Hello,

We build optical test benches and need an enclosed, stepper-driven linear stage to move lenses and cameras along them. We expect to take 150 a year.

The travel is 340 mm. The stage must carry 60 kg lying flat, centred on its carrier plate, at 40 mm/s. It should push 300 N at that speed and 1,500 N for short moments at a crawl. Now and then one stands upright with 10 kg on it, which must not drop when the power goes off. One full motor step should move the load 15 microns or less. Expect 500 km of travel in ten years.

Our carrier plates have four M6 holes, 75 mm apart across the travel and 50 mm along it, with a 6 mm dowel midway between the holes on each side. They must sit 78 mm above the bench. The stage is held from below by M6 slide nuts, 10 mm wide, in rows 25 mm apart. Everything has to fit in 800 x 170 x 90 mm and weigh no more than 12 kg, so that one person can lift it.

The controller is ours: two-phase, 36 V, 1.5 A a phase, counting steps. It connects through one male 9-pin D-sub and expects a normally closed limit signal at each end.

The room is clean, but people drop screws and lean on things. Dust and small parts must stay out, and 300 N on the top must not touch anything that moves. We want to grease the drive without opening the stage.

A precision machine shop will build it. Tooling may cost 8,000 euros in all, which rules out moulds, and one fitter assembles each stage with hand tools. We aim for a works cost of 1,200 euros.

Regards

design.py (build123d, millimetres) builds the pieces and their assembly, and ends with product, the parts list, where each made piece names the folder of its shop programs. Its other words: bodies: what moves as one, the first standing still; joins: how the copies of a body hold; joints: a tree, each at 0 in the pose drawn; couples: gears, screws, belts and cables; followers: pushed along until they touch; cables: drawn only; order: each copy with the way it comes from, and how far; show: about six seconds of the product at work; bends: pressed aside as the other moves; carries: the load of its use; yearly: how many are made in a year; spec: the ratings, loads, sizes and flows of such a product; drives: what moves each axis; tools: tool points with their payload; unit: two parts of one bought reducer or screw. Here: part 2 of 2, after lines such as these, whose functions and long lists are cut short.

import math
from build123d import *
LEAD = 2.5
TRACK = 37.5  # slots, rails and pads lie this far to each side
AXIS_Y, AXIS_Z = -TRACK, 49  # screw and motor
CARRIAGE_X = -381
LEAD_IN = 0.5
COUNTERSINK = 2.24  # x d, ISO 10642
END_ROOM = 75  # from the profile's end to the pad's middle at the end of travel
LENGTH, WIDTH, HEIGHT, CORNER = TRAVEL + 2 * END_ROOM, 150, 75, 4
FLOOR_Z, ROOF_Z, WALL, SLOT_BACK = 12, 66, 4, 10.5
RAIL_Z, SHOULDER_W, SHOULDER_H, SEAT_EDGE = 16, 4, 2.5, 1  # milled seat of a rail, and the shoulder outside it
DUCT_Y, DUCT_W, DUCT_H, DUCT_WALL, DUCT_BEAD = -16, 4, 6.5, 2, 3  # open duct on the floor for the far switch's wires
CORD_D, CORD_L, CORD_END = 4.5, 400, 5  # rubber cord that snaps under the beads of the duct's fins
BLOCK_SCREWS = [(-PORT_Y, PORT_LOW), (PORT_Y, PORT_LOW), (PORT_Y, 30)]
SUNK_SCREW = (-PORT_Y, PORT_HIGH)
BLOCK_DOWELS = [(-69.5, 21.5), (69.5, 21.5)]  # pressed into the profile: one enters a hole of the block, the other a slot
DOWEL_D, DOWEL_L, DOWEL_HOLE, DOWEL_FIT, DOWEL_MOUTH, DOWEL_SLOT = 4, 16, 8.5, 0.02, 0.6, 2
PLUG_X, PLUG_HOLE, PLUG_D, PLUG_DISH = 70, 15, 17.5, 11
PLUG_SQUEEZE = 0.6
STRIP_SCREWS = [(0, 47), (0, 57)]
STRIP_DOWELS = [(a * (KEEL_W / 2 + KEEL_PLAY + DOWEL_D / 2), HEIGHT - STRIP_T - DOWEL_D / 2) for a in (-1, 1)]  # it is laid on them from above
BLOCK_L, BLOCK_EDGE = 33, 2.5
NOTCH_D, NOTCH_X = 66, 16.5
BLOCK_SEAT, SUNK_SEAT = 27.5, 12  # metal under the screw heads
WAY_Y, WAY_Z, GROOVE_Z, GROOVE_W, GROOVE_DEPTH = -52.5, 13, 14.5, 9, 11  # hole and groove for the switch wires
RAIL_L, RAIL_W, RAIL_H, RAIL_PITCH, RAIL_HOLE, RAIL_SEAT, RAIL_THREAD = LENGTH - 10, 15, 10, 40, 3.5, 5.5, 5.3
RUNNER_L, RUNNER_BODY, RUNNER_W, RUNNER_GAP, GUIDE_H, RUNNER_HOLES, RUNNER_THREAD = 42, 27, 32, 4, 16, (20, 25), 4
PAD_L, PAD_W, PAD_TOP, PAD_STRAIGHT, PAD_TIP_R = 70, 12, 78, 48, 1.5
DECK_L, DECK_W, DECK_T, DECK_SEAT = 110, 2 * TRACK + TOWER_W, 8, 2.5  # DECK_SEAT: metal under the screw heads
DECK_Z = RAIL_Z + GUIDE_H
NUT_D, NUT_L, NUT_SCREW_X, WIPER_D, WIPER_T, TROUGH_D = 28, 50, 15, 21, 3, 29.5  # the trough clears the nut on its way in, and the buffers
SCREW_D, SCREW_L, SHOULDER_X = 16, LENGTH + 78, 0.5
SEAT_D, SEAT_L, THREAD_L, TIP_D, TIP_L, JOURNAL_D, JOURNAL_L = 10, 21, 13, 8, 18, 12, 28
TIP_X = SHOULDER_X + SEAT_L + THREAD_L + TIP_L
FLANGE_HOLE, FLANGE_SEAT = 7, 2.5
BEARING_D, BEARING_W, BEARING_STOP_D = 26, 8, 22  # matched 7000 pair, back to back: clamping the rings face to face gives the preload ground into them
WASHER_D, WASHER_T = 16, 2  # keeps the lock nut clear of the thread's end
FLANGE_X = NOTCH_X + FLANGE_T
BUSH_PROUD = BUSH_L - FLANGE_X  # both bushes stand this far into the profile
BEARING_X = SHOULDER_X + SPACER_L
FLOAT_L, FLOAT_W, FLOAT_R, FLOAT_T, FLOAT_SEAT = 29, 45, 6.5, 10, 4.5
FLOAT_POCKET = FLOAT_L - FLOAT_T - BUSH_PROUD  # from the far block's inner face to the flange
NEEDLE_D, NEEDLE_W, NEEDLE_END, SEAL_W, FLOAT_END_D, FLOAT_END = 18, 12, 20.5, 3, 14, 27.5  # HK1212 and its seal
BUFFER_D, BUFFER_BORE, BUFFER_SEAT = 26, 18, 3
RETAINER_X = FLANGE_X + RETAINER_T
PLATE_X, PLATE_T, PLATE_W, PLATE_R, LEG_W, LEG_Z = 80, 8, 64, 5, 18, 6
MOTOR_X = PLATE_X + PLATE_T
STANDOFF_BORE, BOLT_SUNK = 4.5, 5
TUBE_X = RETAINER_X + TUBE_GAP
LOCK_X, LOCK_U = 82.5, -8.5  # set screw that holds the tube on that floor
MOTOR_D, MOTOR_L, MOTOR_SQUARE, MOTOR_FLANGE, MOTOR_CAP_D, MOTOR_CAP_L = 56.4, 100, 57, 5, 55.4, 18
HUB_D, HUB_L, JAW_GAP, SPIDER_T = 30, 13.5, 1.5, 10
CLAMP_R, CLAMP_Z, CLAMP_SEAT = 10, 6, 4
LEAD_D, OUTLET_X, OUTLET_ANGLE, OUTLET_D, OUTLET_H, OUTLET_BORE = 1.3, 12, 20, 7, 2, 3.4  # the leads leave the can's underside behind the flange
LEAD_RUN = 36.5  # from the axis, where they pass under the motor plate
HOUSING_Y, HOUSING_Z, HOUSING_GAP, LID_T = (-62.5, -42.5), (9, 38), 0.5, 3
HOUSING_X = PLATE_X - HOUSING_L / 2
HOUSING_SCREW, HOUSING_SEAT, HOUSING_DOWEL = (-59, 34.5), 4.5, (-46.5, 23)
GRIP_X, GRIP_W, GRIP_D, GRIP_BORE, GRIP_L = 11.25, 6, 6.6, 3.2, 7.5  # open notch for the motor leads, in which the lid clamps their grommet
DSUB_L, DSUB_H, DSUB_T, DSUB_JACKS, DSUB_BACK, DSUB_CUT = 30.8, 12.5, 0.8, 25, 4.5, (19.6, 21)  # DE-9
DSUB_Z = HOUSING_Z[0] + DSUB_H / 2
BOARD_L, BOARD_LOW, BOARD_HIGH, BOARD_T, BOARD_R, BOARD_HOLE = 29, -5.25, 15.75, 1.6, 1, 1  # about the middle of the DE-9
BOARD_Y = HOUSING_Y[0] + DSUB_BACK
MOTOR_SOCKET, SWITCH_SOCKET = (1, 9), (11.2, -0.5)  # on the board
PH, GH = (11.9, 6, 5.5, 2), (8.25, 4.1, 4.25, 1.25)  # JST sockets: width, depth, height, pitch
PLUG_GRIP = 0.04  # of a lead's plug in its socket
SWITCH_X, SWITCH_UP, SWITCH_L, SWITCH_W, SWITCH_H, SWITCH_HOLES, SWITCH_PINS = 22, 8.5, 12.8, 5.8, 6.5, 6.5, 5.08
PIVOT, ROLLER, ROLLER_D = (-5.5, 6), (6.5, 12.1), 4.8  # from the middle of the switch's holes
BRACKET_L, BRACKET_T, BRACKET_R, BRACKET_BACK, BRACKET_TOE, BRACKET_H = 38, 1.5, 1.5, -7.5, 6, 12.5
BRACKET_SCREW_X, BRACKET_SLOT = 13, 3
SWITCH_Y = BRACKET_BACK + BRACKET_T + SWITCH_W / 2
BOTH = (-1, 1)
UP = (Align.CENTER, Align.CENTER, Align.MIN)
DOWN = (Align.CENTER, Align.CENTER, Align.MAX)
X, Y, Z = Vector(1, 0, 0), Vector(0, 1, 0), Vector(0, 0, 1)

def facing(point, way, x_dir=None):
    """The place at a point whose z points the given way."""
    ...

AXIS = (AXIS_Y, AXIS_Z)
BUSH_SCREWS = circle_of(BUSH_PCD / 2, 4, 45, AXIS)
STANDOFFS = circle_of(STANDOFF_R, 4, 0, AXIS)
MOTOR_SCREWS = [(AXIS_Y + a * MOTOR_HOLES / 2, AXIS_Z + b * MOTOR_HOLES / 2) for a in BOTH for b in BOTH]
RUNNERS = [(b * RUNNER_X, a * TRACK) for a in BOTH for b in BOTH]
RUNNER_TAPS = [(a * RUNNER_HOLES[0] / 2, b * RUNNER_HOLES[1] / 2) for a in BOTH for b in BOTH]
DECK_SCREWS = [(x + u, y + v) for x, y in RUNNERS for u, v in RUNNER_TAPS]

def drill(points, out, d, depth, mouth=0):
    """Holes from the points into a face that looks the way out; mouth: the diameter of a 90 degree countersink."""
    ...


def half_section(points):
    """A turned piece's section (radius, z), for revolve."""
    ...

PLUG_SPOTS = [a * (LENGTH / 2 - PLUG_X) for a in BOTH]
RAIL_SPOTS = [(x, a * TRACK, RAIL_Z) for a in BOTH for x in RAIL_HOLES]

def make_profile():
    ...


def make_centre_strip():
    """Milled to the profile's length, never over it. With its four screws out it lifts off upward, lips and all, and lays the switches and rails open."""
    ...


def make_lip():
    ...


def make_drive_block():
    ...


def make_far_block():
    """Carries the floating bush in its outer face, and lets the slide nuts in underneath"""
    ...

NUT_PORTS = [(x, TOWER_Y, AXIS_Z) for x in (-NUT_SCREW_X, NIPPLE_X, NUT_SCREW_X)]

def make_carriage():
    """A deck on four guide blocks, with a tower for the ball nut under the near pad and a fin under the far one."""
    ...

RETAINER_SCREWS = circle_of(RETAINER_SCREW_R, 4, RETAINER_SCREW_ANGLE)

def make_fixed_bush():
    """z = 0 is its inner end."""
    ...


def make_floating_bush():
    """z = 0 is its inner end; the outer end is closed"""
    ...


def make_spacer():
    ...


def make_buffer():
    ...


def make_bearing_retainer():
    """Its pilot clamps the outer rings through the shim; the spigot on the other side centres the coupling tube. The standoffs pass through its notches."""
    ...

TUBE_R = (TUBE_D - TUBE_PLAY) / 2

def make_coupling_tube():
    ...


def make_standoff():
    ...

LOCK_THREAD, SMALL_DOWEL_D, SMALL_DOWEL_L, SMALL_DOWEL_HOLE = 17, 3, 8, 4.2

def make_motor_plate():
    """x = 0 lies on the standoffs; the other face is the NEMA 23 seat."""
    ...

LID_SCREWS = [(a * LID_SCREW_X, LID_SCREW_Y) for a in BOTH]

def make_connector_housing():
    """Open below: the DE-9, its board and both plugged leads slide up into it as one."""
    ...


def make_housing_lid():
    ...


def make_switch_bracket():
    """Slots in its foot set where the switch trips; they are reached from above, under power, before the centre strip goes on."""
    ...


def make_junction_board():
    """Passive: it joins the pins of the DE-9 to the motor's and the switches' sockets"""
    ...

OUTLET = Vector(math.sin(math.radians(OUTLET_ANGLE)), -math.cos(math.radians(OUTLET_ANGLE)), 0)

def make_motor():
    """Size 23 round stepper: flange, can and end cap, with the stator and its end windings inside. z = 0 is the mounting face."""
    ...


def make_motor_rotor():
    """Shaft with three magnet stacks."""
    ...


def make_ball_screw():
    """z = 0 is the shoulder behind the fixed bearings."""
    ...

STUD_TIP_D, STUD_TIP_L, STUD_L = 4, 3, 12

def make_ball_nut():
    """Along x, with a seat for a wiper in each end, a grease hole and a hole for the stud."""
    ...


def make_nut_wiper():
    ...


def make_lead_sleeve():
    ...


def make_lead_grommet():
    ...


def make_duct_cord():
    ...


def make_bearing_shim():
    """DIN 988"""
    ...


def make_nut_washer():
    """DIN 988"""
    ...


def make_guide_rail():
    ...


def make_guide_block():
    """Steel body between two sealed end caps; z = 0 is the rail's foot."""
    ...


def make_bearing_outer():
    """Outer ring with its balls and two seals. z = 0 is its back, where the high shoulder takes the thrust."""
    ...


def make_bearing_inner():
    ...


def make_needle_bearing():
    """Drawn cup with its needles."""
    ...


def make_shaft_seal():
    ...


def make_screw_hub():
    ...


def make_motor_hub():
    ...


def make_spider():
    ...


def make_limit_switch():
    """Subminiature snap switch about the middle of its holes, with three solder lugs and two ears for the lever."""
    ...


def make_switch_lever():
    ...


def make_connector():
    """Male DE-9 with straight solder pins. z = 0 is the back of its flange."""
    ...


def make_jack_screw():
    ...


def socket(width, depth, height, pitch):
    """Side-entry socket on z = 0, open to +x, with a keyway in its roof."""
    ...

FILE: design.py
def lead_plug(width, depth, height, pitch):
    """The keyed plug, as it sits in that socket."""
    with BuildPart() as plug:
        with Locations((1 - depth / 2, 0, height / 2)):
            Box(depth + 1, 3 * pitch + 2.4 + PLUG_GRIP, height - 1.4 + PLUG_GRIP, align=(Align.MIN, Align.CENTER, Align.CENTER))
            Box(depth + 1, pitch - 0.1, height / 2, align=(Align.MIN, Align.CENTER, Align.MIN))
    return plug.part


def make_motor_socket():
    return socket(*PH)


def make_motor_plug():
    return lead_plug(*PH)


def make_switch_socket():
    return socket(*GH)


def make_switch_plug():
    return lead_plug(*GH)


def make_side_plug():
    r, barrel = PLUG_D / 2, (PLUG_HOLE + PLUG_SQUEEZE) / 2
    with BuildPart() as plug:
        revolve(half_section([(0, -0.4), (barrel - 2, -0.4), (barrel - 2, -5), (barrel - 0.7, -5), (barrel, -4), (barrel, 0), (r, 0), (r, 0.6), (r - 1.5, 1.4),
                              (PLUG_DISH / 2 + 0.6, 1.4), (PLUG_DISH / 2, 0.8), (0, 0.8)]))
    return plug.part


def make_grease_nipple():
    with BuildPart() as nipple:
        with BuildSketch():
            RegularPolygon(3.5, 6, major_radius=False)
        extrude(amount=3)
        Cylinder(3, 5, align=DOWN)
        drill([(0, 0, 3)], Z, 2, 8, 5)
    return nipple.part


# ---------------------------------------------------------------- fasteners

HEAD = {2: 3.8, 3: 5.5, 4: 7, 5: 8.5}
KEY = {2: 1.5, 3: 2.5, 4: 3, 5: 4}
BUTTON = {3: 5.7, 6: 10.5}


def hex_socket(top, across, depth):
    with BuildSketch(Plane.XY.offset(top - depth)) as recess:
        RegularPolygon(across / 2, 6, major_radius=False)
    return recess.sketch


def shank(d, length):
    return [(0, -length), (0.39 * d, -length), (d / 2, 0.12 * d - length)]


def cap_screw(d, length):
    """ISO 4762"""
    r = HEAD[d] / 2
    with BuildPart() as screw:
        revolve(half_section([*shank(d, length), (d / 2, 0), (r, 0), (r, 0.9 * d), (r - 0.1 * d, d), (0, d)]))
        extrude(hex_socket(d, KEY[d], 0.55 * d), d, mode=Mode.SUBTRACT)
    return screw.part


def sunk_screw(d, length):
    """ISO 10642"""
    r = COUNTERSINK * d / 2
    with BuildPart() as screw:
        revolve(half_section([*shank(d, length), (d / 2, d / 2 - r), (r, 0), (0, 0)]))
        extrude(hex_socket(0, 2 * d / 3, 0.44 * d), d, mode=Mode.SUBTRACT)
    return screw.part


def button_screw(d, length):
    """ISO 7380"""
    r = BUTTON[d] / 2
    with BuildPart() as screw:
        revolve(half_section([*shank(d, length), (d / 2, 0), (r, 0), (r, 0.1 * d), (0.76 * r, 0.38 * d), (0.44 * r, 0.55 * d), (0, 0.55 * d)]))
        extrude(hex_socket(0.55 * d, 2 * d / 3, 0.35 * d), d, mode=Mode.SUBTRACT)
    return screw.part


def set_screw(d, length):
    """ISO 4026"""
    with BuildPart() as screw:
        revolve(half_section([*shank(d, length), (d / 2, 0), (0, 0)]))
        extrude(hex_socket(0, d / 2, 0.39 * min(length, 2 * d)), length, mode=Mode.SUBTRACT)
    return screw.part


def make_switch_nut():
    """ISO 4032, M2"""
    with BuildPart() as nut:
        with BuildSketch():
            RegularPolygon(2, 6, major_radius=False)
        extrude(amount=1.6)
        revolve(half_section([(1, 0), (2, 0), (2.35, 0.28), (2.35, 1.32), (2, 1.6), (1, 1.6)]), mode=Mode.INTERSECT)
    return nut.part


def make_nut_stud():
    """ISO 4028, with a dog point"""
    with BuildPart() as stud:
        Cylinder(3, STUD_L - STUD_TIP_L, align=DOWN)
        Cylinder(STUD_TIP_D / 2 - 0.01, STUD_L, align=DOWN)
        extrude(hex_socket(0, 3, 3), 3, mode=Mode.SUBTRACT)
    return stud.part


def dowel(d, length):
    """ISO 2338"""
    with BuildPart() as pin:
        Cylinder(d / 2, length, align=UP)
        chamfer(pin.edges().filter_by(GeomType.CIRCLE), d / 10)
    return pin.part


def make_lock_nut():
    """Self-locking bearing nut GUK M10 x 0.75, with four slots for a pin socket"""
    with BuildPart() as nut:
        revolve(half_section([(SEAT_D / 2, 0), (7.5, 0), (9, 0.8), (9, 5), (7.5, 5), (7.5, 7), (6.9, 7.6), (SEAT_D / 2, 7.6)]))
        with PolarLocations(9.1, 4):
            Box(3, 3, 5, align=UP, mode=Mode.SUBTRACT)
    return nut.part


# ---------------------------------------------------------------- assembly

MIDDLE = Pos(-LENGTH / 2, 0, 0)
TURNED = Rot(0, 0, 180)
CARRIAGE = Pos(CARRIAGE_X, 0, 0)
SWITCHES = [Pos(-SWITCH_X, 0, FLOOR_Z), Pos(SWITCH_X - LENGTH, 0, FLOOR_Z) * TURNED]
ON_BRACKET = Pos(0, SWITCH_Y, SWITCH_UP)
BOARD = facing((HOUSING_X, BOARD_Y, DSUB_Z), Y, -X)
MOTOR_JACK = BOARD * Pos(*MOTOR_SOCKET, BOARD_T) * TURNED
SWITCH_JACK = BOARD * Pos(*SWITCH_SOCKET, BOARD_T)
SPIDER_X = TIP_X + JAW_GAP
HUBS = [facing((TIP_X - HUB_L, *AXIS), X), facing((SPIDER_X + SPIDER_T + JAW_GAP + HUB_L, *AXIS), -X, Z)]
FLOAT_X = BUSH_PROUD - LENGTH
GRIP = Vector(HOUSING_X + GRIP_X, HOUSING_Y[1], HOUSING_Z[0] + GRIP_W / 2)
LOCK_TIP_Z = AXIS_Z + math.sqrt(TUBE_R**2 - (abs(LOCK_U) - 0.39 * 3) ** 2)


def on_axis(x, way=X):
    return facing((x, *AXIS), way)


if __name__ == "__main__":
    rail, runner, lip, buffer, standoff = make_guide_rail(), make_guide_block(), make_lip(), make_buffer(), make_standoff()
    bearing_outer, bearing_inner, wiper, side_plug = make_bearing_outer(), make_bearing_inner(), make_nut_wiper(), make_side_plug()
    bracket, switch, lever, switch_nut = make_switch_bracket(), make_limit_switch(), make_switch_lever(), make_switch_nut()
    jack_screw, pin = make_jack_screw(), dowel(DOWEL_D, DOWEL_L)
    m4x40, m4x65, m4x12, m5x16, m3x12, m2x10 = cap_screw(4, 40), cap_screw(4, 65), cap_screw(4, 12), cap_screw(5, 16), cap_screw(3, 12), cap_screw(2, 10)
    m3x6, m3x8, m3x10, sunk_m3x8, button_m3x6, button_m6x12 = cap_screw(3, 6), cap_screw(3, 8), cap_screw(3, 10), sunk_screw(3, 8), button_screw(3, 6), button_screw(6, 12)
    assembly = Compound(children=[
        MIDDLE * make_profile(),  # Profile-1
        MIDDLE * make_centre_strip(),  # Centre strip-1
        *[MIDDLE * Pos(0, a * TRACK, RAIL_Z) * rail for a in BOTH],  # Guide rail
        *[MIDDLE * Pos(x, y, z + RAIL_SEAT) * m3x10 for x, y, z in RAIL_SPOTS],  # Rail screw
        *[MIDDLE * Pos(0, a * TRACK, 0) * Rot(0, 0, turn) * lip for a in BOTH for turn in (180, 0)],  # Lip
        Pos(0, 0, 0) * make_drive_block(),  # Drive block-1
        Pos(-LENGTH, 0, 0) * make_far_block(),  # Far block-1
        *[facing((x - DOWEL_L / 2, y, z), X) * pin for x in (0, -LENGTH) for y, z in BLOCK_DOWELS],  # Block dowel
        *[facing((x - DOWEL_L / 2, y, z), X) * pin for x in (0, -LENGTH) for y, z in STRIP_DOWELS],  # Strip dowel
        *[facing((BLOCK_SEAT, y, z), X) * m4x40 for y, z in BLOCK_SCREWS],  # Block screw
        *[facing((-LENGTH - BLOCK_SEAT, y, z), -X) * m4x40 for y, z in BLOCK_SCREWS + [SUNK_SCREW]],  # Block screw
        facing((SUNK_SEAT, *SUNK_SCREW), X) * cap_screw(4, 25),  # Sunk block screw-1
        *[MIDDLE * facing((a * (LENGTH / 2 + BLOCK_SEAT), y, z), a * X) * m4x40 for a in (1, -1) for y, z in STRIP_SCREWS],  # Strip screw
        *[MIDDLE * facing((x, a * WIDTH / 2, AXIS_Z), a * Y) * side_plug for a in BOTH for x in PLUG_SPOTS],  # Side plug
        CARRIAGE * make_carriage(),  # Carriage-1
        *[CARRIAGE * Pos(x, y, RAIL_Z) * runner for x, y in RUNNERS],  # Guide block
        *[CARRIAGE * Pos(x, y, DECK_Z + DECK_SEAT) * m3x6 for x, y in DECK_SCREWS],  # Carriage screw
        CARRIAGE * facing(NUT_PORTS[1], -Y) * make_grease_nipple(),  # Grease nipple-1
        on_axis(SHOULDER_X) * make_ball_screw(),  # Ball screw-1
        Pos(CARRIAGE_X, *AXIS) * make_ball_nut(),  # Ball nut-1
        *[on_axis(CARRIAGE_X + a * NUT_L / 2, -a * X) * wiper for a in BOTH],  # Nut wiper
        CARRIAGE * facing(NUT_PORTS[2], -Y) * make_nut_stud(),  # Nut stud-1
        CARRIAGE * facing((-NUT_SCREW_X, AXIS_Y - NUT_D / 2 - 8, AXIS_Z), -Y) * set_screw(6, 8),  # Nut set screw-1
        on_axis(-BUSH_PROUD) * make_fixed_bush(),  # Fixed bush-1
        *[facing((NOTCH_X + FLANGE_SEAT, y, z), X) * button_m6x12 for y, z in BUSH_SCREWS],  # Fixed bush screw
        *[on_axis(BEARING_X + BEARING_W, a * X) * bearing_outer for a in BOTH],  # Bearing outer ring
        *[on_axis(BEARING_X + BEARING_W, a * X) * bearing_inner for a in BOTH],  # Bearing inner ring
        on_axis(BEARING_X, -X) * make_spacer(),  # Spacer-1
        on_axis(BEARING_X + 2 * BEARING_W) * make_nut_washer(),  # Nut washer-1
        on_axis(BEARING_X + 2 * BEARING_W + WASHER_T) * make_lock_nut(),  # Lock nut-1
        on_axis(BEARING_X + 2 * BEARING_W) * make_bearing_shim(),  # Bearing shim-1
        on_axis(FLOAT_X, -X) * make_floating_bush(),  # Floating bush-1
        *[facing((-LENGTH - FLOAT_POCKET - FLOAT_SEAT, y, z), -X) * m5x16 for y, z in BUSH_SCREWS],  # Floating bush screw
        on_axis(FLOAT_X - NEEDLE_END) * make_needle_bearing(),  # Needle bearing-1
        on_axis(FLOAT_X - BUFFER_SEAT - LEAD_IN, -X) * make_shaft_seal(),  # Shaft seal-1
        on_axis(BUFFER_SEAT - BUSH_PROUD, -X) * buffer,  # Buffer-1
        on_axis(FLOAT_X - BUFFER_SEAT) * buffer,  # Buffer-2
        on_axis(FLANGE_X) * make_bearing_retainer(),  # Bearing retainer-1
        *[on_axis(RETAINER_X) * Pos(x, y, 0) * sunk_m3x8 for x, y in RETAINER_SCREWS],  # Retainer screw
        HUBS[0] * make_screw_hub(),  # Screw hub-1
        on_axis(SPIDER_X) * make_spider(),  # Spider-1
        HUBS[1] * make_motor_hub(),  # Motor hub-1
        *[h * facing((CLAMP_R, CLAMP_SEAT, CLAMP_Z), Y) * m3x12 for h in HUBS],  # Clamp screw
        on_axis(TUBE_X) * make_coupling_tube(),  # Coupling tube-1
        *[facing((FLANGE_X, y, z), X) * standoff for y, z in STANDOFFS],  # Standoff
        Pos(PLATE_X, 0, 0) * make_motor_plate(),  # Motor plate-1
        *[facing((MOTOR_X - BOLT_SUNK, y, z), X) * m4x65 for y, z in STANDOFFS],  # Standoff bolt
        Pos(LOCK_X, AXIS_Y + LOCK_U, LOCK_TIP_Z + 12) * set_screw(3, 12),  # Tube set screw-1
        on_axis(MOTOR_X) * make_motor(),  # Motor-1
        on_axis(MOTOR_X) * make_motor_rotor(),  # Motor rotor-1
        *[facing((MOTOR_X + MOTOR_FLANGE, y, z), X) * m4x12 for y, z in MOTOR_SCREWS],  # Motor screw
        Pos(HOUSING_X, 0, 0) * make_connector_housing(),  # Connector housing-1
        facing((PLATE_X + HOUSING_SEAT, *HOUSING_SCREW), X) * m3x10,  # Housing screw-1
        facing((PLATE_X - SMALL_DOWEL_L / 2, *HOUSING_DOWEL), X) * dowel(SMALL_DOWEL_D, SMALL_DOWEL_L),  # Housing dowel-1
        Pos(HOUSING_X, sum(HOUSING_Y) / 2, HOUSING_Z[0] - LID_T) * make_housing_lid(),  # Housing lid-1
        *[facing((HOUSING_X + x, y, HOUSING_Z[0] - LID_T), -Z) * m3x8 for x, y in LID_SCREWS],  # Lid screw
        facing((HOUSING_X, HOUSING_Y[0], DSUB_Z), -Y) * make_connector(),  # Connector-1
        *[facing((HOUSING_X + a * DSUB_JACKS / 2, HOUSING_Y[0] - DSUB_T, DSUB_Z), -Y) * jack_screw for a in BOTH],  # Jack screw
        BOARD * make_junction_board(),  # Junction board-1
        MOTOR_JACK * make_motor_socket(),  # Motor socket-1
        MOTOR_JACK * make_motor_plug(),  # Motor plug-1
        SWITCH_JACK * make_switch_socket(),  # Switch socket-1
        SWITCH_JACK * make_switch_plug(),  # Switch plug-1
        facing(GRIP, -Y) * make_lead_grommet(),  # Lead grommet-1
        facing((BLOCK_L - 0.2, WAY_Y, WAY_Z), -X) * make_lead_sleeve(),  # Lead sleeve-1
        facing((-CORD_END, DUCT_Y, FLOOR_Z + DUCT_H - CORD_D / 2), -X) * make_duct_cord(),  # Duct cord-1
        *[s * bracket for s in SWITCHES],  # Switch bracket
        *[s * Pos(a * BRACKET_SCREW_X, 0, BRACKET_T) * button_m3x6 for s in SWITCHES for a in BOTH],  # Bracket screw
        *[s * ON_BRACKET * switch for s in SWITCHES],  # Limit switch
        *[s * ON_BRACKET * lever for s in SWITCHES],  # Switch lever
        *[s * ON_BRACKET * facing((a * SWITCH_HOLES / 2, SWITCH_W / 2, 0), Y) * m2x10 for s in SWITCHES for a in BOTH],  # Switch screw
        *[s * facing((a * SWITCH_HOLES / 2, BRACKET_BACK, SWITCH_UP), -Y) * switch_nut for s in SWITCHES for a in BOTH],  # Switch nut
    ])


def copies(name, *numbers):
    return [f"{name}-{n}" for n in numbers]


def first(name, count):
    return copies(name, *range(1, count + 1))


def made(folder, material, finish, **more):
    return {"folder": folder, "material": material, "finish": finish, **more}


def thread(male, d, pitch, start, end):
    return {"male": male, "d": d, "pitch": pitch, "from": list(start), "to": list(end)}


def put(names, way, travel):
    return {"put": [names] if isinstance(names, str) else names, "from": list(way), "travel": travel}


def lead(corners, d, finish):
    """A wire along straight runs, bent round each corner."""
    corners, r = [Vector(c) for c in corners], 3.6 * d
    through = [(corners[0], (corners[1] - corners[0]).normalized())]
    for before, corner, after in zip(corners, corners[1:], corners[2:]):
        come, go = (corner - before).normalized(), (after - corner).normalized()
        reach = max(r * math.tan(math.radians(come.get_angle(go)) / 2), 1.5)
        through += [(corner - come * reach, come), (corner + go * reach, go)]
    through.append((corners[-1], (corners[-1] - corners[-2]).normalized()))
    return {"d": d, "finish": finish, "through": [["frame", [round(v, 2) for v in p], [round(v, 3) for v in way]] for p, way in through]}


def plug_contact(jack, size, n):
    """Where wire n leaves its plug, counted from below."""
    return (jack * Pos(size[1] / 2 + 2, 0, size[2] / 2)).position + Z * (n - 1.5) * size[3]


def motor_lead(n, finish):
    """From the plug through the grommet in the housing's back, under the motor plate and up into the motor's outlet; the four lie two by two."""
    start, half = plug_contact(MOTOR_JACK, PH, n), LEAD_D / 2
    a, b = BOTH[n % 2] * half, BOTH[n // 2] * half
    x, y, z = GRIP.X + a, BOARD_Y + BOARD_T + LEAD_D + 0.2 + b, GRIP.Z + b
    way = Vector(0, OUTLET.X, OUTLET.Y)
    outlet = Vector(MOTOR_X + OUTLET_X - b, *AXIS) + X.cross(way) * -a
    run = outlet + way * (LEAD_RUN - b)
    return lead([start, (x, y, start.Z), (x, y, z), (x, GRIP.Y + 3, z), (x, run.Y, run.Z), run, outlet + way * (MOTOR_D / 2 - 3)], LEAD_D, finish)


def switch_lead(which, lug, finish):
    """From a lug to the drive block (the far switch's by way of the duct), along the block's groove, and through its sleeve to the plug.
    40 mm of slack lies folded in the groove; it is drawn straight"""
    place, n = SWITCHES[which], 2 * which + (lug > 0)
    end, run, lane = plug_contact(SWITCH_JACK, GH, 3 - n), SWITCH_UP - 3.6, SWITCH_Y + lug * 0.7 - 0.4
    ahead = -1 if which else 1
    corners = [(place * Pos(*p)).position for p in [(lug * SWITCH_PINS, SWITCH_Y + lug * 0.25, run), (lug * SWITCH_PINS + ahead * 4, lane, run), (ahead * BRACKET_L / 2, lane, run)]]
    if which:
        y, x = DUCT_Y + lug * 0.6, corners[-1].X + lug
        corners[-1] += X * (3 + lug)
        corners += [Vector(x + 20, y, FLOOR_Z + DUCT_H + 5.5), Vector(x + 36, y, FLOOR_Z + 0.6)]
    across, z = GROOVE_DEPTH / 2 + lug * 0.6, WAY_Z + (1.5 - n) * 1.25
    corners += [Vector(across, corners[-1].Y, corners[-1].Z), Vector(across, end.Y, z), Vector(BLOCK_L, end.Y, z), Vector(end.X - 3, end.Y, end.Z), end]
    return lead(corners, 1, finish)


def switch_steps(n, way):
    return [{"put": [f"Switch bracket-{n}"]}, put([f"Limit switch-{n}", f"Switch lever-{n}"], way, 16),
            put(copies("Switch screw", 2 * n - 1, 2 * n), way, 14), put(copies("Switch nut", 2 * n - 1, 2 * n), -way, 6)]


STEPPER = "stepper motor NEMA 23, round can, 2-phase bipolar, 1.8 deg, 1.5 A, 2.4 ohm, 7 mH, 1.2 N m, four flying leads out of the side"
BALL_SCREW = "rolled ball screw 16 x 2.5, class 7, ends machined, hexagon socket in the floating end, with cylindrical nut 28 x 50 (3500 N dynamic)"
GUIDE = "miniature linear guide MGN15C, light preload: 480 mm rail with two sealed, self-lubricating blocks (each 4600 N dynamic, 5600 N static)"
ANGULAR = "angular-contact ball bearing 7000 2RS DB P5, 10 x 26 x 8, matched back-to-back pair with light preload"
SNAP_SWITCH = "subminiature limit switch with roller lever, normally closed, 30 V 1 A"
ALUMINIUM, EXTRUDED = "aluminium 6061-T6", "aluminium 6063-T6"
BLACK, ANODISED = "#1c1c1e paint", "#1c1c1e anodised aluminium"
HUB_THREAD = [thread(False, 3, 0.5, (CLAMP_R, -0.5, CLAMP_Z), (CLAMP_R, -10, CLAMP_Z))]
TRAVEL_RANGE = [END_ROOM - LENGTH - CARRIAGE_X, -END_ROOM - CARRIAGE_X]

product = {
    "name": "Enclosed ball-screw linear stage, 340 mm travel",
    "yearly": 150,
    "pieces": {
        "Profile": made("profile", EXTRUDED, "aluminium"),
        "Centre strip": made("centre_strip", EXTRUDED, "aluminium"),
        "Lip": made("lip", "rubber NBR", "black rubber"),
        "Drive block": made("drive_block", ALUMINIUM, BLACK),
        "Far block": made("far_block", ALUMINIUM, BLACK),
        "Carriage": made("carriage", ALUMINIUM, "aluminium"),
        "Fixed bush": made("fixed_bush", "free-cutting steel 11SMnPb30", "blackened steel"),
        "Floating bush": made("floating_bush", "free-cutting steel 11SMnPb30", "blackened steel"),
        "Spacer": made("spacer", "steel C45", "steel"),
        "Buffer": made("buffer", "TPU", "#c9a24a plastic"),
        "Bearing retainer": made("bearing_retainer", "steel C45", "blackened steel"),
        "Coupling tube": made("coupling_tube", ALUMINIUM, ANODISED),
        "Standoff": made("standoff", "stainless steel 304", "stainless steel"),
        "Motor plate": made("motor_plate", ALUMINIUM, ANODISED),
        "Connector housing": made("connector_housing", ALUMINIUM, ANODISED),
        "Housing lid": made("housing_lid", "aluminium 5052-H32", ANODISED),
        "Switch bracket": made("switch_bracket", "aluminium 5052-H32", "aluminium"),
        "Junction board": made("junction_board", "FR4", "green plastic"),
        "Motor": {"bought": STEPPER, "finish": BLACK, "material": "steel", "grams": 1000},
        "Motor rotor": {"bought": STEPPER, "finish": "steel", "material": "steel", "grams": 300},
        "Ball screw": {"bought": BALL_SCREW, "finish": "steel", "material": "steel", "grams": 740, "threads": [thread(True, 10, 0.75, (0, 0, SEAT_L), (0, 0, SEAT_L + THREAD_L))]},
        "Ball nut": {"bought": BALL_SCREW, "finish": "steel", "material": "steel", "grams": 150},
        "Nut wiper": {"bought": "wiper ring for a 16 mm ball nut", "finish": "blue plastic", "material": "acetal (POM)", "grams": 1},
        "Guide rail": {"bought": GUIDE, "finish": "steel", "material": "steel", "grams": 510},
        "Guide block": {"bought": GUIDE, "finish": "steel", "material": "steel", "grams": 59,
                        "threads": [thread(False, 3, 0.5, (x, y, GUIDE_H), (x, y, GUIDE_H - RUNNER_THREAD)) for x, y in RUNNER_TAPS]},
        "Bearing outer ring": {"bought": ANGULAR, "finish": "steel", "material": "bearing steel 100Cr6", "grams": 14},
        "Bearing inner ring": {"bought": ANGULAR, "finish": "steel", "material": "bearing steel 100Cr6", "grams": 5},
        "Needle bearing": {"bought": "drawn-cup needle bearing HK1212, 12 x 18 x 12", "finish": "steel", "material": "steel", "grams": 9},
        "Shaft seal": {"bought": "shaft seal G 12 x 18 x 3, NBR", "finish": "black rubber", "material": "rubber NBR", "grams": 1},
        "Screw hub": {"bought": "clamping hub of a 30 mm jaw coupling, bore 8", "finish": "aluminium", "material": "aluminium", "grams": 26, "threads": HUB_THREAD},
        "Motor hub": {"bought": "clamping hub of a 30 mm jaw coupling, bore 6.35", "finish": "aluminium", "material": "aluminium", "grams": 27, "threads": HUB_THREAD},
        "Spider": {"bought": "polyurethane spider of a 30 mm jaw coupling, 92 Shore A", "finish": "yellow plastic", "material": "TPU", "grams": 4},
        "Limit switch": {"bought": SNAP_SWITCH, "finish": "black plastic", "material": "PBT-GF30", "grams": 1},
        "Switch lever": {"bought": SNAP_SWITCH, "finish": "stainless steel", "material": "stainless steel 304", "grams": 0.3},
        "Connector": {"bought": "D-sub connector DE-9 male, straight solder pins, 5 A", "finish": "zinc steel", "material": "steel", "grams": 7},
        "Jack screw": {"bought": "D-sub jack screw, M3 stud, 4-40 socket", "finish": "zinc steel", "material": "steel", "grams": 1, "threads": [thread(True, 3, 0.5, (0, 0, 0), (0, 0, -4))]},
        "Motor socket": {"bought": "JST S4B-PH-SM4-TB socket, 4-way, 2 A", "finish": "white plastic", "material": "PA6", "grams": 0.5},
        "Motor plug": {"bought": "JST PHR-4 keyed plug, 4-way, 2 A", "finish": "white plastic", "material": "PA6", "grams": 0.3},
        "Switch socket": {"bought": "JST SM04B-GHS-TB socket, 4-way, 1 A", "finish": "white plastic", "material": "PA6", "grams": 0.2},
        "Switch plug": {"bought": "JST GHR-04V-S keyed plug, 4-way, 1 A", "finish": "white plastic", "material": "PA6", "grams": 0.1},
        "Lead sleeve": {"bought": "silicone cable sleeve 10 x 8", "finish": "black rubber", "material": "silicone", "grams": 0.3},
        "Lead grommet": {"bought": "silicone grommet sleeve 6.6 x 3.2", "finish": "black rubber", "material": "silicone", "grams": 0.2},
        "Duct cord": {"bought": "round rubber cord 4.5 mm, NBR", "finish": "black rubber", "material": "rubber NBR", "grams": 8},
        "Side plug": {"bought": "push-in rubber blanking plug for a 15 mm hole, NBR", "finish": "black rubber", "material": "rubber NBR", "grams": 0.9},
        "Grease nipple": {"bought": "funnel grease nipple DIN 3405 A M6", "finish": "zinc steel", "material": "steel", "grams": 2, "threads": [thread(True, 6, 1, (0, 0, 0), (0, 0, -5))]},
        "Nut stud": {"bought": "dog-point set screw ISO 4028 M6 x 12", "finish": "blackened steel", "material": "steel", "grams": 2, "threads": [thread(True, 6, 1, (0, 0, 0), (0, 0, STUD_TIP_L - STUD_L))]},
        "Nut set screw": {"bought": "ISO4026 M6x8"},
        "Lock nut": {"bought": "self-locking bearing nut GUK M10 x 0.75, 18 x 7.6", "finish": "zinc steel", "material": "steel", "grams": 7, "threads": [thread(False, 10, 0.75, (0, 0, 0), (0, 0, 7.6))]},
        "Nut washer": {"bought": "shim ring DIN 988 10 x 16 x 2", "finish": "steel", "material": "steel", "grams": 1.9},
        "Bearing shim": {"bought": "shim ring DIN 988 19 x 26 x 0.5", "finish": "steel", "material": "steel", "grams": 0.8},
        "Block dowel": {"bought": "ISO2338 4x16"},
        "Strip dowel": {"bought": "ISO2338 4x16"},
        "Housing dowel": {"bought": "ISO2338 3x8"},
        "Block screw": {"bought": "ISO4762 M4x40", "finish": "stainless steel"},
        "Sunk block screw": {"bought": "ISO4762 M4x25", "finish": "stainless steel"},
        "Strip screw": {"bought": "ISO4762 M4x40", "finish": "stainless steel"},
        "Rail screw": {"bought": "ISO4762 M3x10"},
        "Carriage screw": {"bought": "ISO4762 M3x6"},
        "Fixed bush screw": {"bought": "ISO7380 M6x12"},
        "Floating bush screw": {"bought": "ISO4762 M5x16"},
        "Retainer screw": {"bought": "ISO10642 M3x8"},
        "Clamp screw": {"bought": "ISO4762 M3x12"},
        "Standoff bolt": {"bought": "ISO4762 M4x65", "finish": "stainless steel"},
        "Tube set screw": {"bought": "ISO4026 M3x12"},
        "Motor screw": {"bought": "ISO4762 M4x12", "finish": "stainless steel"},
        "Housing screw": {"bought": "ISO4762 M3x10"},
        "Lid screw": {"bought": "ISO4762 M3x8", "finish": "stainless steel"},
        "Bracket screw": {"bought": "ISO7380 M3x6"},
        "Switch screw": {"bought": "ISO4762 M2x10"},
        "Switch nut": {"bought": "ISO4032 M2"},
    },
    "bodies": {
        "frame": ["Profile-1"],
        "carriage": ["Carriage-1", "Ball nut-1", "Nut stud-1", "Nut set screw-1", "Grease nipple-1", *first("Nut wiper", 2), *first("Guide block", 4), *first("Carriage screw", 16)],
        "screw": ["Ball screw-1", "Lock nut-1", "Nut washer-1", "Screw hub-1", "Spider-1", "Motor hub-1", "Motor rotor-1", *first("Bearing inner ring", 2), "Spacer-1", *first("Clamp screw", 2)],
        "near lever": ["Switch lever-1"],
        "far lever": ["Switch lever-2"],
    },
    "joins": [
        *[[plug, "Profile-1", "press"] for plug in first("Side plug", 4)],
        *[[pin, "Profile-1", "press"] for pin in first("Block dowel", 4)],
        *[[pin, "Drive block-1", "press"] for pin in copies("Strip dowel", 1, 2)],
        *[[pin, "Far block-1", "press"] for pin in copies("Strip dowel", 3, 4)],
        ["Housing dowel-1", "Motor plate-1", "press"],
        *[[wiper, "Ball nut-1", "press"] for wiper in first("Nut wiper", 2)],
        # The outer rings have a K6 seat, drawn size on size
        *[[outer, "Fixed bush-1", "press"] for outer in first("Bearing outer ring", 2)],
        ["Needle bearing-1", "Floating bush-1", "press"], ["Shaft seal-1", "Floating bush-1", "press"],
        ["Lead sleeve-1", "Drive block-1", "press"], ["Duct cord-1", "Profile-1", "snap"],
        ["Buffer-1", "Fixed bush-1", "press"], ["Buffer-2", "Floating bush-1", "press"],
        ["Screw hub-1", "Ball screw-1", "clamp"], ["Motor hub-1", "Motor rotor-1", "clamp"],
        ["Connector-1", "Junction board-1", "solder"], ["Motor socket-1", "Junction board-1", "solder"], ["Switch socket-1", "Junction board-1", "solder"],
        ["Motor plug-1", "Motor socket-1", "press"], ["Switch plug-1", "Switch socket-1", "press"],
    ],

    "joints": [
        {"name": "travel", "type": "slide", "on": "frame", "moves": "carriage", "at": [CARRIAGE_X, 0, RAIL_Z + RAIL_H], "axis": [1, 0, 0], "range": TRAVEL_RANGE},
        {"name": "screw", "type": "hinge", "on": "frame", "moves": "screw", "at": [BEARING_X + BEARING_W, *AXIS], "axis": [1, 0, 0]},
        *[{"name": name, "type": "hinge", "on": "frame", "moves": name, "at": list((s * ON_BRACKET * Pos(PIVOT[0], 0, PIVOT[1])).position), "axis": [0, way, 0], "range": [0, 16]}
          for name, s, way in zip(("near lever", "far lever"), SWITCHES, (1, -1))],
    ],
    "couples": [{"follows": "screw", "drive": "travel", "ratio": -360 / LEAD, "between": ["Ball screw-1", "Ball nut-1"], "unit": True}],
    # A switch opens when its roller is 1.5 down, 1.3 past the end of travel; the deck's underside then holds it 3 down until the nut meets its buffer.
    "followers": [{"joint": "near lever", "between": ["Switch lever-1", "Carriage-1"], "toward": -1},
                  {"joint": "far lever", "between": ["Switch lever-2", "Carriage-1"], "toward": -1}],
    # The lips' beads slide into their grooves and are shut in by the end blocks; each pad bends two flaps aside.
    "bends": [[lip, "Carriage-1"] for lip in first("Lip", 4)],
    # Torque asked = 0.2 N m of drag + (thrust + 25 N for guides and lips) / 2260 N per N m, and 0.02 N m more on the controller's ramp of 0.1 m/s2.
    # The winding (K = 0.57 N m/A, 2.4 ohm, 7 mH, so Z = 35 ohm at 960 rpm) pulls out at K V / Z - K2 w R / Z2 = 0.52 N m on 36 V, and at 1.0 N m up to 480 rpm.
    # At 40 mm/s, ramp included, 60 kg lying asks 45% of that, 10 kg lifted 55%, and the rated 300 N 70%; the peak of 1500 N asks 0.87 N m at a crawl.
    "drives": [{"joint": "travel", "by": ["Motor-1", "Motor rotor-1"], "rated": 300, "peak": 1500, "speed": 40, "brake": False}],
    # Thrust acts 37.5 beside and 29 below this point. With 60 kg on, the worst guide block takes 270 N at 300 N, 770 N at the peak and 1090 N in a stall, of its 5600 N.
    "tools": [{"on": "Carriage-1", "at": [CARRIAGE_X, 0, PAD_TOP], "payload_kg": 60}],
    "carries": [{"on": ["Carriage-1"], "newtons": 590}],
    # Supply: the separate controller feeds everything through the DE-9, and its stop button cuts the 36 V. No brake, encoder or fan.
    #   36 V chopper, 1.5 A a phase: pins 1, 2 (phase A) and 3, 4 (phase B) > junction board > JST PH (2 A) > four AWG 24 leads > motor.
    #   5 V limit inputs, 5 mA each: pins 6 (near), 7 (far) and 8 (common) > junction board > JST GH > two AWG 28 pairs > COM and NC of each switch.
    "cables": [*[motor_lead(n, f"{colour} plastic") for n, colour in enumerate(("black", "green", "red", "blue"))],
               *[switch_lead(which, lug, "white plastic" if lug > 0 else "brown plastic") for which in (0, 1) for lug in BOTH]],
    # Screws in the rails, the carriage, the bushes and the switch brackets go in with medium threadlocker. Both harnesses come with their plugs on.
    # Stud, set screw and nipple of the nut are reached later through the side ports.
    "order": [
        {"put": ["Profile-1"]},
        put(copies("Block dowel", 1, 2), X, 12), put(copies("Block dowel", 3, 4), -X, 12),
        # The near rail is clamped against its shoulder; the far one is tightened as the carriage is run along it
        put(first("Guide rail", 2), Z, 70), put(first("Rail screw", len(RAIL_SPOTS)), Z, 75),
        {"group": "far switch", "steps": switch_steps(2, -Y)}, put("@far switch", Z, 70), put(copies("Bracket screw", 3, 4), Z, 75), put("Duct cord-1", Z, 70),
        {"group": "screw and nut", "steps": [{"put": ["Ball screw-1", "Ball nut-1"]}, put("Nut wiper-1", -X, 120), put("Nut wiper-2", X, 420)]},
        # The blocks are screwed on against the ribs, and run off their transport keepers onto the rails
        {"group": "carriage", "steps": [{"put": ["Carriage-1"]}, put(first("Guide block", 4), -Z, 20), put(first("Carriage screw", 16), Z, 55),
                                        put("@screw and nut", X, 200), put(["Nut stud-1", "Nut set screw-1", "Grease nipple-1"], -Y, 16)]},
        put("@carriage", X, LENGTH + 30),
        {"group": "near switch", "steps": switch_steps(1, Y)}, put("@near switch", Z, 70), put(copies("Bracket screw", 1, 2), Z, 75),
        put(copies("Lip", 1, 4), X, LENGTH),
        {"group": "far end", "steps": [{"put": ["Far block-1"]}, put(copies("Strip dowel", 3, 4), X, 12)]},
        put("@far end", -X, 40), put(copies("Block screw", 4, 5, 6, 7), -X, 50),
        {"group": "drive end", "steps": [{"put": ["Drive block-1"]}, put(copies("Strip dowel", 1, 2), -X, 12), put("Lead sleeve-1", X, 18)]},
        put("@drive end", X, 70), put([*copies("Block screw", 1, 2, 3), "Sunk block screw-1"], X, 70),
        put("Spacer-1", X, 55),
        {"group": "fixed support", "steps": [{"put": ["Fixed bush-1"]}, put(["Bearing outer ring-1", "Bearing inner ring-1"], X, 20),
                                             put(["Bearing outer ring-2", "Bearing inner ring-2"], X, 12), put("Buffer-1", -X, 8)]},
        # The fixed bush is tightened now, with the carriage run up to it: the retainer will cover its screws
        put("@fixed support", X, 105), put(first("Fixed bush screw", 4), X, 50),
        # A key in the far journal, which is still open, holds the screw against the lock nut's 4 N m
        put("Nut washer-1", X, 35), put("Lock nut-1", X, 35),
        put("Bearing shim-1", X, 35), put("Bearing retainer-1", X, 36), put(first("Retainer screw", 4), X, 40),
        {"group": "floating support", "steps": [{"put": ["Floating bush-1"]}, put("Needle bearing-1", X, 25), put("Shaft seal-1", X, 10), put("Buffer-2", X, 8)]},
        put("@floating support", -X, 85), put(first("Floating bush screw", 4), -X, 35),
        put("Screw hub-1", X, 16), put("Clamp screw-1", Z, 30), put("Spider-1", X, 14),
        # The tube is held down on the floor of its seat while its set screw is tightened; plate and tube then go onto the retainer's spigot as one
        {"group": "plate", "steps": [{"put": ["Motor plate-1"]}, put("Coupling tube-1", -X, 8), put("Tube set screw-1", Z, 16),
                                     put("Housing dowel-1", -X, 8), put("Connector housing-1", -X, 60), put("Housing screw-1", X, 16),
                                     put(first("Standoff bolt", 4), X, 72), put(first("Standoff", 4), -X, 65)]},
        # The bolts hang loose in the plate to carry the standoffs, and are screwed home once it is on; they are listed with its group
        put("@plate", X, 70),
        {"group": "motor", "steps": [{"put": ["Motor-1", "Motor rotor-1"]}, put("Motor hub-1", -X, 16), put("Clamp screw-2", (HUBS[1] * Pos(0, 1, 0)).position - HUBS[1].position, 25)]},
        put("@motor", X, 36), put(first("Motor screw", 4), X, 110),
        {"group": "board", "steps": [{"put": ["Junction board-1"]}, put("Connector-1", -Y, 6), put(["Motor socket-1", "Switch socket-1"], Y, 6),
                                     put("Motor plug-1", X, 10), put("Switch plug-1", -X, 8)]},
        put("@board", -Z, 30), put(first("Jack screw", 2), -Y, 12), put("Lead grommet-1", -Z, 10), put("Housing lid-1", -Z, 10), put(first("Lid screw", 2), -Z, 14),
        # The switches are set under power while the top is still open
        {"group": "strip", "steps": [{"put": ["Centre strip-1"]}, put(copies("Lip", 2, 3), X, LENGTH)]},
        put("@strip", Z, 45), put(copies("Strip screw", 1, 2), X, 50), put(copies("Strip screw", 3, 4), -X, 50),
        put(copies("Side plug", 1, 2), -Y, 8), put(copies("Side plug", 3, 4), Y, 8),
    ],
    "show": [{"move": {"travel": TRAVEL_RANGE[0]}, "seconds": 1, "steady": True}, {"move": {"travel": TRAVEL_RANGE[0] + 220}, "seconds": 5.5, "steady": True}],
    "spec": {"grams": 10800, "size": [LENGTH + BLOCK_L + MOTOR_X + MOTOR_L, None, 81], "volts": 36,
             "loads": [*[{"on": "Carriage-1", "newtons": 295, "way": [0, 0, -1], "at": [CARRIAGE_X, a * TRACK, PAD_TOP]} for a in BOTH],
                       {"on": "Centre strip-1", "newtons": 300, "way": [0, 0, -1], "at": [-LENGTH / 2, 0, HEIGHT]}]},
}
